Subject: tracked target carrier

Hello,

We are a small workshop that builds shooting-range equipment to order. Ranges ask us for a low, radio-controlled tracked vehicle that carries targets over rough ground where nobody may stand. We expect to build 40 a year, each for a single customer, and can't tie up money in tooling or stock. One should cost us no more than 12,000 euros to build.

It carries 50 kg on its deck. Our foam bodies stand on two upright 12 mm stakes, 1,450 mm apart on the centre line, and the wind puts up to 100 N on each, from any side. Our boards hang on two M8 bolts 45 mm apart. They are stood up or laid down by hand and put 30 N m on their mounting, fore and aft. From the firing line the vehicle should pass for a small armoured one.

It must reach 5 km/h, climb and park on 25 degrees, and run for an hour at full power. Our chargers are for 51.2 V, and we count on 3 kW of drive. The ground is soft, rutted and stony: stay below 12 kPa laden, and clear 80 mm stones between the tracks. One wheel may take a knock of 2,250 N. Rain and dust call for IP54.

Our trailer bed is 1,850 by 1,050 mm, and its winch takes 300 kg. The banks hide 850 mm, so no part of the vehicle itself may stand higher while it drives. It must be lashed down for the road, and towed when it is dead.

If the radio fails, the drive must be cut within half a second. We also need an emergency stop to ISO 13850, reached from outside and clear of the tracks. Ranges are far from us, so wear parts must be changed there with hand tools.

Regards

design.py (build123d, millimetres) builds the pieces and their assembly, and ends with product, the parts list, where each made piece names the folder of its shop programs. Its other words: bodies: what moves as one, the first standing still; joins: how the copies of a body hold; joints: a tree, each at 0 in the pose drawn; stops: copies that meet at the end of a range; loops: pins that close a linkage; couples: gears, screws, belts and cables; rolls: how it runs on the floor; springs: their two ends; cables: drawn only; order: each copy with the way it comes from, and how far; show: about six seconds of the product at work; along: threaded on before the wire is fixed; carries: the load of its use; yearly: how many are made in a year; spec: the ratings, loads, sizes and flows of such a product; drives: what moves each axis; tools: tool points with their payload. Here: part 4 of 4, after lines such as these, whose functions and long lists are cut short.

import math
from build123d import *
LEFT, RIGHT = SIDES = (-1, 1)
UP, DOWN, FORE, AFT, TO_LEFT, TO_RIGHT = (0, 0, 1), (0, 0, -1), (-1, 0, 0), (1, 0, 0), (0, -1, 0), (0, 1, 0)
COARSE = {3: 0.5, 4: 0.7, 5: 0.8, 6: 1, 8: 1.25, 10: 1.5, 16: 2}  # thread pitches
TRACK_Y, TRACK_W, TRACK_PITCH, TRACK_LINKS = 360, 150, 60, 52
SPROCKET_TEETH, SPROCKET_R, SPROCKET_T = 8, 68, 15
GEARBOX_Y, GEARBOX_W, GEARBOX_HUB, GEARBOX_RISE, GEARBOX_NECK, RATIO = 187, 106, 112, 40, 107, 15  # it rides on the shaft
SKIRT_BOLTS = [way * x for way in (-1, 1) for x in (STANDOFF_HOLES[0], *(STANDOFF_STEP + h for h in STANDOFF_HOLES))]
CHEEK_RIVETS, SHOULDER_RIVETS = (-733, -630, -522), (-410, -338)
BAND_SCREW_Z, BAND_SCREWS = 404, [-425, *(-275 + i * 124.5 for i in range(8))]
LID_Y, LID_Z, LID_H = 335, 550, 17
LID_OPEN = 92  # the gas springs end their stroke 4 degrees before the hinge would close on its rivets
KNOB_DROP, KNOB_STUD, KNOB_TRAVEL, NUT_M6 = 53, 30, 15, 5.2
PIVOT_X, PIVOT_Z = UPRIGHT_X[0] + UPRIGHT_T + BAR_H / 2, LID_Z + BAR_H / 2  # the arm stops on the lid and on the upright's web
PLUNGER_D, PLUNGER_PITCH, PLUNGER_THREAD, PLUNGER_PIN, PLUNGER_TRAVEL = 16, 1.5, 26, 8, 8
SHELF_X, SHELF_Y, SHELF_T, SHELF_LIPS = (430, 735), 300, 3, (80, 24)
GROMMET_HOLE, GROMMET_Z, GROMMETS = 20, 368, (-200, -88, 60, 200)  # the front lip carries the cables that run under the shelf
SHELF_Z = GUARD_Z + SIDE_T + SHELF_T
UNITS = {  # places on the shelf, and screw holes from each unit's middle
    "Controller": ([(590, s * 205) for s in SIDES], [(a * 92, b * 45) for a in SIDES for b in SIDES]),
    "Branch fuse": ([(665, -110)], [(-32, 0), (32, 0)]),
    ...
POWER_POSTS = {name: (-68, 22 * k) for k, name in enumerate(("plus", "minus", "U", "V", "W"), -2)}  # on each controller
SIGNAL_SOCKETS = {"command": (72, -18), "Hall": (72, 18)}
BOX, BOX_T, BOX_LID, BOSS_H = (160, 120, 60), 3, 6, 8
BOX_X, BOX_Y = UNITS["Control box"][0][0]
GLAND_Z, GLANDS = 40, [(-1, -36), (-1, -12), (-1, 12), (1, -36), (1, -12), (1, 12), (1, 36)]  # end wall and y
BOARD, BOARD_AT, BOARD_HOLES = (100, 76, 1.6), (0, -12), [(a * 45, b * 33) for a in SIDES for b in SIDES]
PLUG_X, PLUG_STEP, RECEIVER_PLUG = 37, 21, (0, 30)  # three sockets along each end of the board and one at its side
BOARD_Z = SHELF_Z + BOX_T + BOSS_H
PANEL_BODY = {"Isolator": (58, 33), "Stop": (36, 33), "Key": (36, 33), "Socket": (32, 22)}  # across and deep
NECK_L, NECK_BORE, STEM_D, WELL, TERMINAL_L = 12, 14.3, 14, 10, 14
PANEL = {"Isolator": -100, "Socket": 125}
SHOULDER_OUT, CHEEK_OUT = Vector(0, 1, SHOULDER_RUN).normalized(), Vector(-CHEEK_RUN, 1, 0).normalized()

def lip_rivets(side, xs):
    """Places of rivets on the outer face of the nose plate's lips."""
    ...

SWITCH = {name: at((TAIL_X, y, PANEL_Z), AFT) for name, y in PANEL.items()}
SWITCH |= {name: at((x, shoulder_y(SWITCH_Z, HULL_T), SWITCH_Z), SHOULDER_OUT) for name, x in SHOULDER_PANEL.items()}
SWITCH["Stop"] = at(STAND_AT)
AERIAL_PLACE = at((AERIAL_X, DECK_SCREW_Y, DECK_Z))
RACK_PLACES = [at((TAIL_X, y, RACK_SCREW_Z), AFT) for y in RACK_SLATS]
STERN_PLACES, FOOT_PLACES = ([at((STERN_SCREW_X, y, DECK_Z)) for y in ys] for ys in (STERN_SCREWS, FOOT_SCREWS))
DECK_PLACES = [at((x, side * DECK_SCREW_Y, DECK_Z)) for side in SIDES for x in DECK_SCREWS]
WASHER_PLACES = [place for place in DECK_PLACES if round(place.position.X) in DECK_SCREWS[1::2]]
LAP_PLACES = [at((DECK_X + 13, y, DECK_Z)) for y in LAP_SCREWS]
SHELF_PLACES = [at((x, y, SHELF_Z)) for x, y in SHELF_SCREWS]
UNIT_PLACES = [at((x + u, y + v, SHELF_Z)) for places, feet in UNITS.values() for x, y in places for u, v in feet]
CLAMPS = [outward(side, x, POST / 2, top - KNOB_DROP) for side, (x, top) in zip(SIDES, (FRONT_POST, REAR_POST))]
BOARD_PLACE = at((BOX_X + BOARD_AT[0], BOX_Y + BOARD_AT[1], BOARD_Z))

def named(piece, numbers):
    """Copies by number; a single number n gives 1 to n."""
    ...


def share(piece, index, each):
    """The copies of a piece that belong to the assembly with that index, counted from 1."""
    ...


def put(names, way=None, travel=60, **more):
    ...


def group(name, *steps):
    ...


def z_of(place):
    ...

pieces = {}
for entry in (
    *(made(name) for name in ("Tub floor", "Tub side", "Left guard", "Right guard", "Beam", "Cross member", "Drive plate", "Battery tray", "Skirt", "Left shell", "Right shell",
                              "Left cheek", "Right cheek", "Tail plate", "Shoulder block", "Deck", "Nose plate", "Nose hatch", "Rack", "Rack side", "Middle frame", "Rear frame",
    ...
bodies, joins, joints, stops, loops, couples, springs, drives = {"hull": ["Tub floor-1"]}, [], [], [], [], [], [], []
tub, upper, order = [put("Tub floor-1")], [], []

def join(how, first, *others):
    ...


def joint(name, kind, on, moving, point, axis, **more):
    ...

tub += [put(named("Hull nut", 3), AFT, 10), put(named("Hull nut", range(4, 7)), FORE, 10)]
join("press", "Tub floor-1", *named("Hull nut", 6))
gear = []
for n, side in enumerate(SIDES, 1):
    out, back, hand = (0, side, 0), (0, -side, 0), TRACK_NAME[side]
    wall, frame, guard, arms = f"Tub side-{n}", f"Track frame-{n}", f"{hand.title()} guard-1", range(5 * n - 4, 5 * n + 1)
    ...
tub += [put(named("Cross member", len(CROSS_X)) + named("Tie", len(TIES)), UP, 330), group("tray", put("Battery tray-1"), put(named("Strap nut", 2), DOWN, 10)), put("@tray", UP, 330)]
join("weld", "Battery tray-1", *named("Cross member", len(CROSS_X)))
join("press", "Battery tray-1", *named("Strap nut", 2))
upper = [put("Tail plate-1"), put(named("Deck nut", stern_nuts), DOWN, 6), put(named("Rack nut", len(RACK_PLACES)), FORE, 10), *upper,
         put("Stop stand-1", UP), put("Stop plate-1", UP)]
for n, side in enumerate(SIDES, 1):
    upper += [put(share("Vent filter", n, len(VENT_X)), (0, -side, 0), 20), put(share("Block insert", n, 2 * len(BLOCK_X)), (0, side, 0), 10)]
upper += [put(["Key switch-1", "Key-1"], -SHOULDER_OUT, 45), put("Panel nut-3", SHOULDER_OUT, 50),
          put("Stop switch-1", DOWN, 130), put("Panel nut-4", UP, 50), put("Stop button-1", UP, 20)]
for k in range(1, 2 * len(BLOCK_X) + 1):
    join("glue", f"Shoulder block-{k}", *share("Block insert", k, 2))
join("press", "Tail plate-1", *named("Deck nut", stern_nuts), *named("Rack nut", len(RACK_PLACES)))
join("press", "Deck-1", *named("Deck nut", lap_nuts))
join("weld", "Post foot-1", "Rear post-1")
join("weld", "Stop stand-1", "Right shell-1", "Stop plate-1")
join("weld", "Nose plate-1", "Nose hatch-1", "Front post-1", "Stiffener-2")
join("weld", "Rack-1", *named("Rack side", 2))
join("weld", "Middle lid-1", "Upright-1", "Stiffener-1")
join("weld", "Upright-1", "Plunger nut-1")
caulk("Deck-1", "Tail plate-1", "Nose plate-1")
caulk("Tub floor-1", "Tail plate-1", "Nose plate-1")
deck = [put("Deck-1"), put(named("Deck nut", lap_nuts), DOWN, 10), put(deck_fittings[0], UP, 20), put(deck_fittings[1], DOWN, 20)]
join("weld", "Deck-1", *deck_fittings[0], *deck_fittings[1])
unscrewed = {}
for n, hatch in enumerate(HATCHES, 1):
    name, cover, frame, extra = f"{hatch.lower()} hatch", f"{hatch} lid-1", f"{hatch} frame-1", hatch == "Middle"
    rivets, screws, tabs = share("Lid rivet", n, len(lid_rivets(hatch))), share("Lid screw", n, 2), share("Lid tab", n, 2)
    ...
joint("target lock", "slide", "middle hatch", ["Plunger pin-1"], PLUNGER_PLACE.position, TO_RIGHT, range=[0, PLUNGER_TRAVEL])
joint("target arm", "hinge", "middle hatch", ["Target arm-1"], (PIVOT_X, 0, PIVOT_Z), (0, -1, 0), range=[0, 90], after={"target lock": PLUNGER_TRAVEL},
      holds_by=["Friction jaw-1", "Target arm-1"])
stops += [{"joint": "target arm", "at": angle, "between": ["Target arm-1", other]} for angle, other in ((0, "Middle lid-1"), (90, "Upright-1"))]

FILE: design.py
# The post clamps: each screw squeezes a target's stake against the far wall of its post.
for n, (name, place) in enumerate(zip(("Front", "Rear"), CLAMPS), 1):
    joint(f"{name.lower()} clamp", "screw", "hull", [f"Star knob-{n}", f"Knob stud-{n}"], place.position, Vector(z_of(place)) * -1, pitch=COARSE[6], range=[0, 360 * KNOB_TRAVEL])
    join("weld", f"{name} post-1", f"Post nut-{n}")

joint("stop button", "slide", "hull", ["Stop button-1"], SWITCH["Stop"].position, DOWN, range=[0, 5])
joint("key", "hinge", "hull", ["Key-1"], SWITCH["Key"].position, -SHOULDER_OUT, range=[0, 90])
joint("isolator", "hinge", "hull", ["Isolator handle-1"], SWITCH["Isolator"].position, FORE, range=[0, 90])

unit_screws = range(len(SHELF_PLACES) + 1, len(SHELF_PLACES + UNIT_PLACES) + 1)
join("press", "Shelf-1", *named("Shelf nut", unit_screws))
join("glue", "Control box-1", "Receiver-1")  # foam tape
join("glue", "Battery tray-1", "Battery pad-1")
join("glue", "Battery strap-1", *named("Strap pad", 2))
join("press", "Battery strap-1", *named("Fuse nut", 2))
join("snap", "Tub floor-1", "Drain plug-1")
# The M4 to M6 screws in clinch nuts, the ball studs and the plunger get thread locker too, which is left out of the joins
# Each weldment is painted before anything is screwed, pressed or glued to it; only its clinch nuts go in before welding.
# The screw holes between weldments are marked from those nuts at a trial fit, and drilled before painting.
order = [
    *tub, put("Drain plug-1", DOWN, 10), *gear,
    group("strap", put("Battery strap-1"), put(named("Fuse nut", 2) + named("Strap pad", 2), DOWN, 15), put("Fuse-1", UP, 20), put(named("Fuse screw", 2), UP, 15)),
    put("Battery pad-1", UP, 300), put("Battery-1", UP, 300), put("@strap", UP, 300), put(named("Strap screw", 2), UP, 15),
    put(["Isolator-1", "Isolator handle-1", "Charging socket-1"], FORE, 50), put(named("Panel nut", len(PANEL)), AFT, 50),
    group("control box", put("Control box-1"), put(named("Gland", 3), FORE, 15), put(named("Gland", range(4, 8)), AFT, 15),
          put(named("Gland nut", 3), AFT, 10), put(named("Gland nut", range(4, 8)), FORE, 10), put(["Mixer board-1", "Receiver-1"], UP, 70),
          put(named("Board screw", 4), UP, 15), put("Box lid-1", UP, 20), put(named("Box screw", 4), UP, 20)),
    group("electrics", put("Shelf-1"), put(named("Shelf nut", unit_screws), DOWN, 10), put(named("Grommet", len(GROMMETS)), FORE, 15),
          put([*named("Controller", 2), "Branch fuse-1", "Contactor-1", "Resistor-1", "Brake relay-1", "Converter-1"], UP, 80),
          put("@control box", UP, 80), put(named("Shelf screw", unit_screws), UP, 15)),
    put("@electrics", UP, 110), put(named("Shelf screw", len(SHELF_PLACES)), UP, 15),
    group("upper hull", *upper), put("@upper hull", UP, 130), put(named("Hull screw", range(4, 7)), AFT, 15),
    *(put(share("Band screw", n, len(BAND_SCREWS)), (0, side, 0), 15) for n, side in enumerate(SIDES, 1)),
    group("deck", *deck), put("@deck", UP, 40), put("Aerial-1", UP, 20), put("Aerial nut-1", DOWN, 20),
    group("nose", put("Nose plate-1"), put("Stiffener-2", DOWN, 30), put(["Nose hatch-1", "Front post-1"], UP, 30), put("Post nut-1", (0, -1, 0), 10)), put("@nose", UP, 60),
    put(named("Deck screw", len(DECK_PLACES + STERN_PLACES + LAP_PLACES) - len(WASHER_PLACES)), UP, 15), put(named("Hull screw", 3), FORE, 15),
    *(put(named(piece, len(WASHER_PLACES)), UP, 15) for piece in ("Deck washer", "Bright screw")),
    group("rear post", put("Post foot-1"), put("Rear post-1", UP), put("Post nut-2", (0, 1, 0), 10)), put("@rear post", UP), put(named("Foot screw", 2), UP, 15),
    *(put(f"Nose rivet-{n}", z_of(place), 15) for n, place in enumerate([p for side in SIDES for p in lip_rivets(side, CHEEK_RIVETS + SHOULDER_RIVETS)], 1)),
    group("rack", put("Rack-1"), put("Rack side-1", (0, -1, 0)), put("Rack side-2", (0, 1, 0))), put("@rack", AFT), put(named("Rack screw", len(RACK_PLACES)), AFT, 15),
    *(step for n, side in enumerate(SIDES, 1) for step in (put([f"Star knob-{n}", f"Knob stud-{n}"], (0, side, 0), 20), put(f"Skirt-{n}", (0, side, 0), 20),
                                                           put(share("Skirt screw", n, len(SKIRT_BOLTS)), (0, side, 0), 15))),
]


def cable(d, colour, start, leaves, *rest):
    """A cable in the hull, from its first point and heading through further points to its last point and heading."""
    *between, end, arrives = rest
    point = lambda p: ["hull", *map(list, p)] if isinstance(p[0], tuple) else ["hull", list(p)]
    return {"d": d, "finish": f"{colour} rubber", "through": [point((start, leaves)), *map(point, between), point((end, arrives))]}


def from_board(end, row, shift=0):
    """The start of a cable at one of the board's end sockets, and its way out through the gland in line with it."""
    y, z = BOX_Y + BOARD_AT[1] + row * 24 + shift, SHELF_Z + GLAND_Z
    return ((BOX_X + end * PLUG_X, BOX_Y + BOARD_AT[1] + row * PLUG_STEP + shift, BOARD_Z + BOARD[2]), UP,
            ((BOX_X + end * (BOX[0] / 2 - 11), y, z), (end, 0, 0)), ((BOX_X + end * (BOX[0] / 2 + 23), y, z), (end, 0, 0)))


def grommet(y, heading):
    return (SHELF_X[0] + SHELF_T / 2, y, GROMMET_Z), heading


def terminal(switch, side):
    width, depth = PANEL_BODY[switch]
    return tuple((SWITCH[switch] * Pos(0, -side * width / 4, -depth - TERMINAL_L)).position)


def on_post(side, name, dx=-6, dy=0, z=58):
    """A point on that post of a controller; both controllers stand the same way round."""
    (x, y), (u, v) = UNITS["Controller"][0][SIDES.index(side)], POWER_POSTS[name]
    return x + u + dx, y + v + dy, SHELF_Z + z


def on_socket(side, name):
    (x, y), (u, v) = UNITS["Controller"][0][SIDES.index(side)], SIGNAL_SOCKETS[name]
    return x + u + 8, y + v, SHELF_Z + 49


INTO_SHOULDER, OFF_SHOULDER = tuple(SHOULDER_OUT), tuple(-SHOULDER_OUT)
# Supply rails
#   51.2 V, 100 A at most, as each controller limits itself to 50 A: battery > 125 A fuse > isolator > contactor > both controllers, and back, on 25 mm2.
#   51.2 V, 2 A: the contactor's inlet > 5 A branch fuse > converter; > brake relay > both 25 W brakes; and > relay K2 > 100 ohm resistor > controllers (pre-charge).
#     The fuse and the resistor stand at the contactor's two studs, on short sleeved links, so that the thin leads are guarded from both ends.
#   12 V, 1 A: converter > mixer board > key switch > stop button > radio watchdog K3 > program watchdog K1 > contactor coil, brake relay coil and both controllers' enable.
#   5 V, 0.1 A: the board's regulator > its microcontroller, the two watchdog timers and the receiver.
# Each motor (40 A, 80 A peak): its controller's U, V and W on 10 mm2; Hall sensors: that controller's socket; brake: the brake relay.
# Each controller's speed, direction and enable: the board's J3 and J4. The hull carries no current.
# Key, stop button, or 0.2 s without radio or without the program's heartbeat opens the 12 V chain, with no software in it: the contactor drops,
# the controllers switch their bridges off and so return no energy, and the spring brakes close and take the vehicle's 400 J.
# The program also closes the brakes at a standstill; it reads K1 and K3 back, and won't start if one has welded.
# Two leads through one gland are the cores of one cable; lugs and plugs are left off the cables' ends
cables = [
    cable(10, "red", (183, -95, 380), FORE, (52, -61, 417), FORE),
    cable(10, "red", (52, 1, 417), AFT, (220, -25, 405), grommet(GROMMETS[1], AFT), terminal("Isolator", RIGHT), AFT),
    cable(10, "red", tuple(Vector(terminal("Isolator", LEFT)) + (7, 0, 7)), UP, ((755, -113, 430), UP), ((700, -110, 480), FORE), (559, -110, 480), FORE),
    cable(10, "red", (522, -117, 480), TO_LEFT, ((566, -211, 483), TO_LEFT), on_post(LEFT, "plus", 6), FORE),
    cable(10, "red", (522, -103, 480), TO_RIGHT, on_post(RIGHT, "plus", 0, -6), TO_RIGHT),
    cable(10, "black", (197, 95, 378), AFT, (330, 125, 430), on_post(RIGHT, "minus"), AFT),
    cable(10, "black", (190, 95, 386), UP, (235, 60, 450), (340, -160, 480), on_post(LEFT, "minus"), AFT),
    *(cable(5, colour, terminal("Socket", side), FORE, grommet(GROMMETS[2] + 3 * side, FORE), (202, 6 * side, 375), FORE) for side, colour in zip(SIDES, ("red", "black"))),
    *(cable(6, colour, on_post(side, phase), FORE, (420, (on_post(side, phase)[1] + side * GEARBOX_Y + 13 * k) / 2, 455), (376, side * GEARBOX_Y + 13 * k, 346), DOWN)
      for side in SIDES for k, phase, colour in zip((-1, 0, 1), "UVW", ("yellow", "green", "blue"))),
    *(cable(5, "grey", on_socket(side, "Hall"), AFT, ((755, on_socket(side, "Hall")[1], 420), DOWN), ((690, side * 200, GROMMET_Z), FORE), grommet(side * (GROMMETS[3] - 3), FORE),
            (404, side * (GROMMETS[3] - 3), 346), DOWN) for side in SIDES),
    *(cable(4, "black", (698, -62 + 8 * side, 448), AFT, ((752, -62 + 12 * side, 415), DOWN), ((690, side * 70 - 62, 378), (-1, side, 0)), ((520, side * 206, GROMMET_Z), FORE),
            grommet(side * (GROMMETS[3] + 3), FORE), ((378, side * 222, GROMMET_Z), FORE), (339, side * GEARBOX_Y, 319.5), DOWN) for side in SIDES),
    cable(5, "grey", *from_board(1, -1), ((775, -30, 475), TO_LEFT), ((775, -175, 490), TO_LEFT), on_socket(LEFT, "command"), FORE),
    cable(5, "grey", *from_board(1, 1), ((778, 95, 485), TO_RIGHT), ((778, 140, 485), TO_RIGHT), on_socket(RIGHT, "command"), FORE),
    cable(3, "red", *from_board(1, 0, 1.7), ((770, 70, 445), TO_RIGHT), ((770, 280, 440), TO_RIGHT), ((700, 335, 435), FORE), ((300, 335, 435), FORE),
          terminal("Key", RIGHT), INTO_SHOULDER),
    cable(3, "red", terminal("Key", LEFT), OFF_SHOULDER, ((180, 352, 440), FORE), ((0, 352, 440), FORE), ((-89, 393.5, 480), UP), terminal("Stop", RIGHT), UP),
    cable(3, "blue", *from_board(1, 0, -1.7), ((776, 70, 445), TO_RIGHT), ((776, 280, 440), TO_RIGHT), ((700, 345, 440), FORE), ((590, 352, 430), FORE), ((0, 352, 430), FORE), ((-89, 411.5, 475), UP),
          terminal("Stop", LEFT), UP),
    cable(3, "black", (676, 84, 439.5), UP, ((709, 81, 462.5), AFT), ((743, 81, 462.5), AFT), ((764, 120, 450), TO_RIGHT), ((764, 270, 445), TO_RIGHT), ((700, 325, 445), FORE),
          ((290, 325, 455), FORE), tuple((AERIAL_PLACE * Pos(0, 0, -12)).position), UP),
    cable(4.5, "grey", (668, 92, 439.5), UP, (654, 78, 462), tuple((BOARD_PLACE * Pos(*RECEIVER_PLUG, BOARD[2])).position), DOWN),
    cable(4, "black", *from_board(-1, 1), (499, 57, 452), FORE),
    cable(3, "black", *from_board(-1, 0, -1.7), ((512, 5, 452), TO_LEFT), (535, -40, 454), (537, -81, 445), TO_LEFT),
    cable(3, "black", *from_board(-1, 0, 1.7), ((505, 5, 466), TO_LEFT), (560, -50, 466), (632, -62, 440), AFT),
    cable(3, "red", *from_board(-1, -1, -1.7), ((520, -14, 466), TO_LEFT), (570, -62, 476), (650, -100, 476), (682, -110, 452.5), DOWN),
    cable(3, "orange", *from_board(-1, -1, 1.7), ((515, -10, 460), TO_LEFT), ((548, -36, 442), TO_LEFT), (523, -52, 437), FORE),
    cable(4, "orange", (457, -52, 437), FORE, ((436, -80, 458), (0, -1, 0.6)), (515, -110, 480), AFT),
    cable(4, "red", (552, -117, 474), TO_LEFT, (590, -132, 460), (644, -110, 448), AFT),
    cable(3, "red", (698, -62, 436), AFT, ((722, -86, 440), TO_LEFT), (686, -110, 448), FORE),
    cable(3, "black", on_post(LEFT, "minus", 0, 0, 62), UP, (560, -190, 505), (630, -100, 492), (650, -62, 456.5), DOWN),
    cable(3, "red", (682, -106, 448), TO_RIGHT, (668, -86, 470), (590, -68, 500), (490, -20, 500), (455, 26, 447), TO_RIGHT),
    cable(3, "black", (455, 88, 447), TO_RIGHT, (485, 150, 495), on_post(RIGHT, "minus", 0, 0, 62), DOWN),
]


def set_target(angle):
    return [{"move": {"target lock": PLUNGER_TRAVEL}, "seconds": 0.15}, {"move": {"target arm": angle}, "seconds": 0.5}, {"move": {"target lock": 0}, "seconds": 0.15}]


def drive_to(turns, seconds):
    travel = round(turns * SPROCKET_TEETH * TRACK_PITCH)
    return {"move": {"left track": 360 * turns, "right track": 360 * turns, "roll": travel}, "seconds": seconds}


product = {
    "name": "Tracked unmanned target carrier",
    "yearly": 40,
    "pieces": pieces,
    "bodies": bodies,
    "joins": joins,
    "joints": joints,
    "stops": stops,
    "loops": loops,
    "couples": couples,
    "springs": springs,
    "drives": drives,
    "tools": [{"on": "Middle lid-1", "at": [PIVOT_X, 0, LID_Z], "payload_kg": 50}],
    "carries": [{"on": ["Middle lid-1", "Rear lid-1"], "newtons": 500}],
    "rolls": {"along": list(FORE), "wheels": []},
    "cables": cables,
    "order": order,
    "show": [
        *set_target(90), drive_to(2, 1.5), *set_target(0), drive_to(0, 1.4), {"move": unscrewed, "seconds": 0.3},
        *({"move": {"middle hatch": angle, "rear hatch": angle}, "seconds": 0.8} for angle in (LID_OPEN, 0)), {"move": dict.fromkeys(unscrewed, 0), "seconds": 0.3},
    ],
    "spec": {"grams": 230000, "volts": 51.2, "watts": 3000, "ip": 54,
             "loads": [{"on": "Road wheel-3", "newtons": 2250, "way": list(UP)}, {"on": "Idler-1", "newtons": 2950, "way": [0.87, 0, -0.5]}, {"joint": "left track", "newton_metres": 130}]},
}
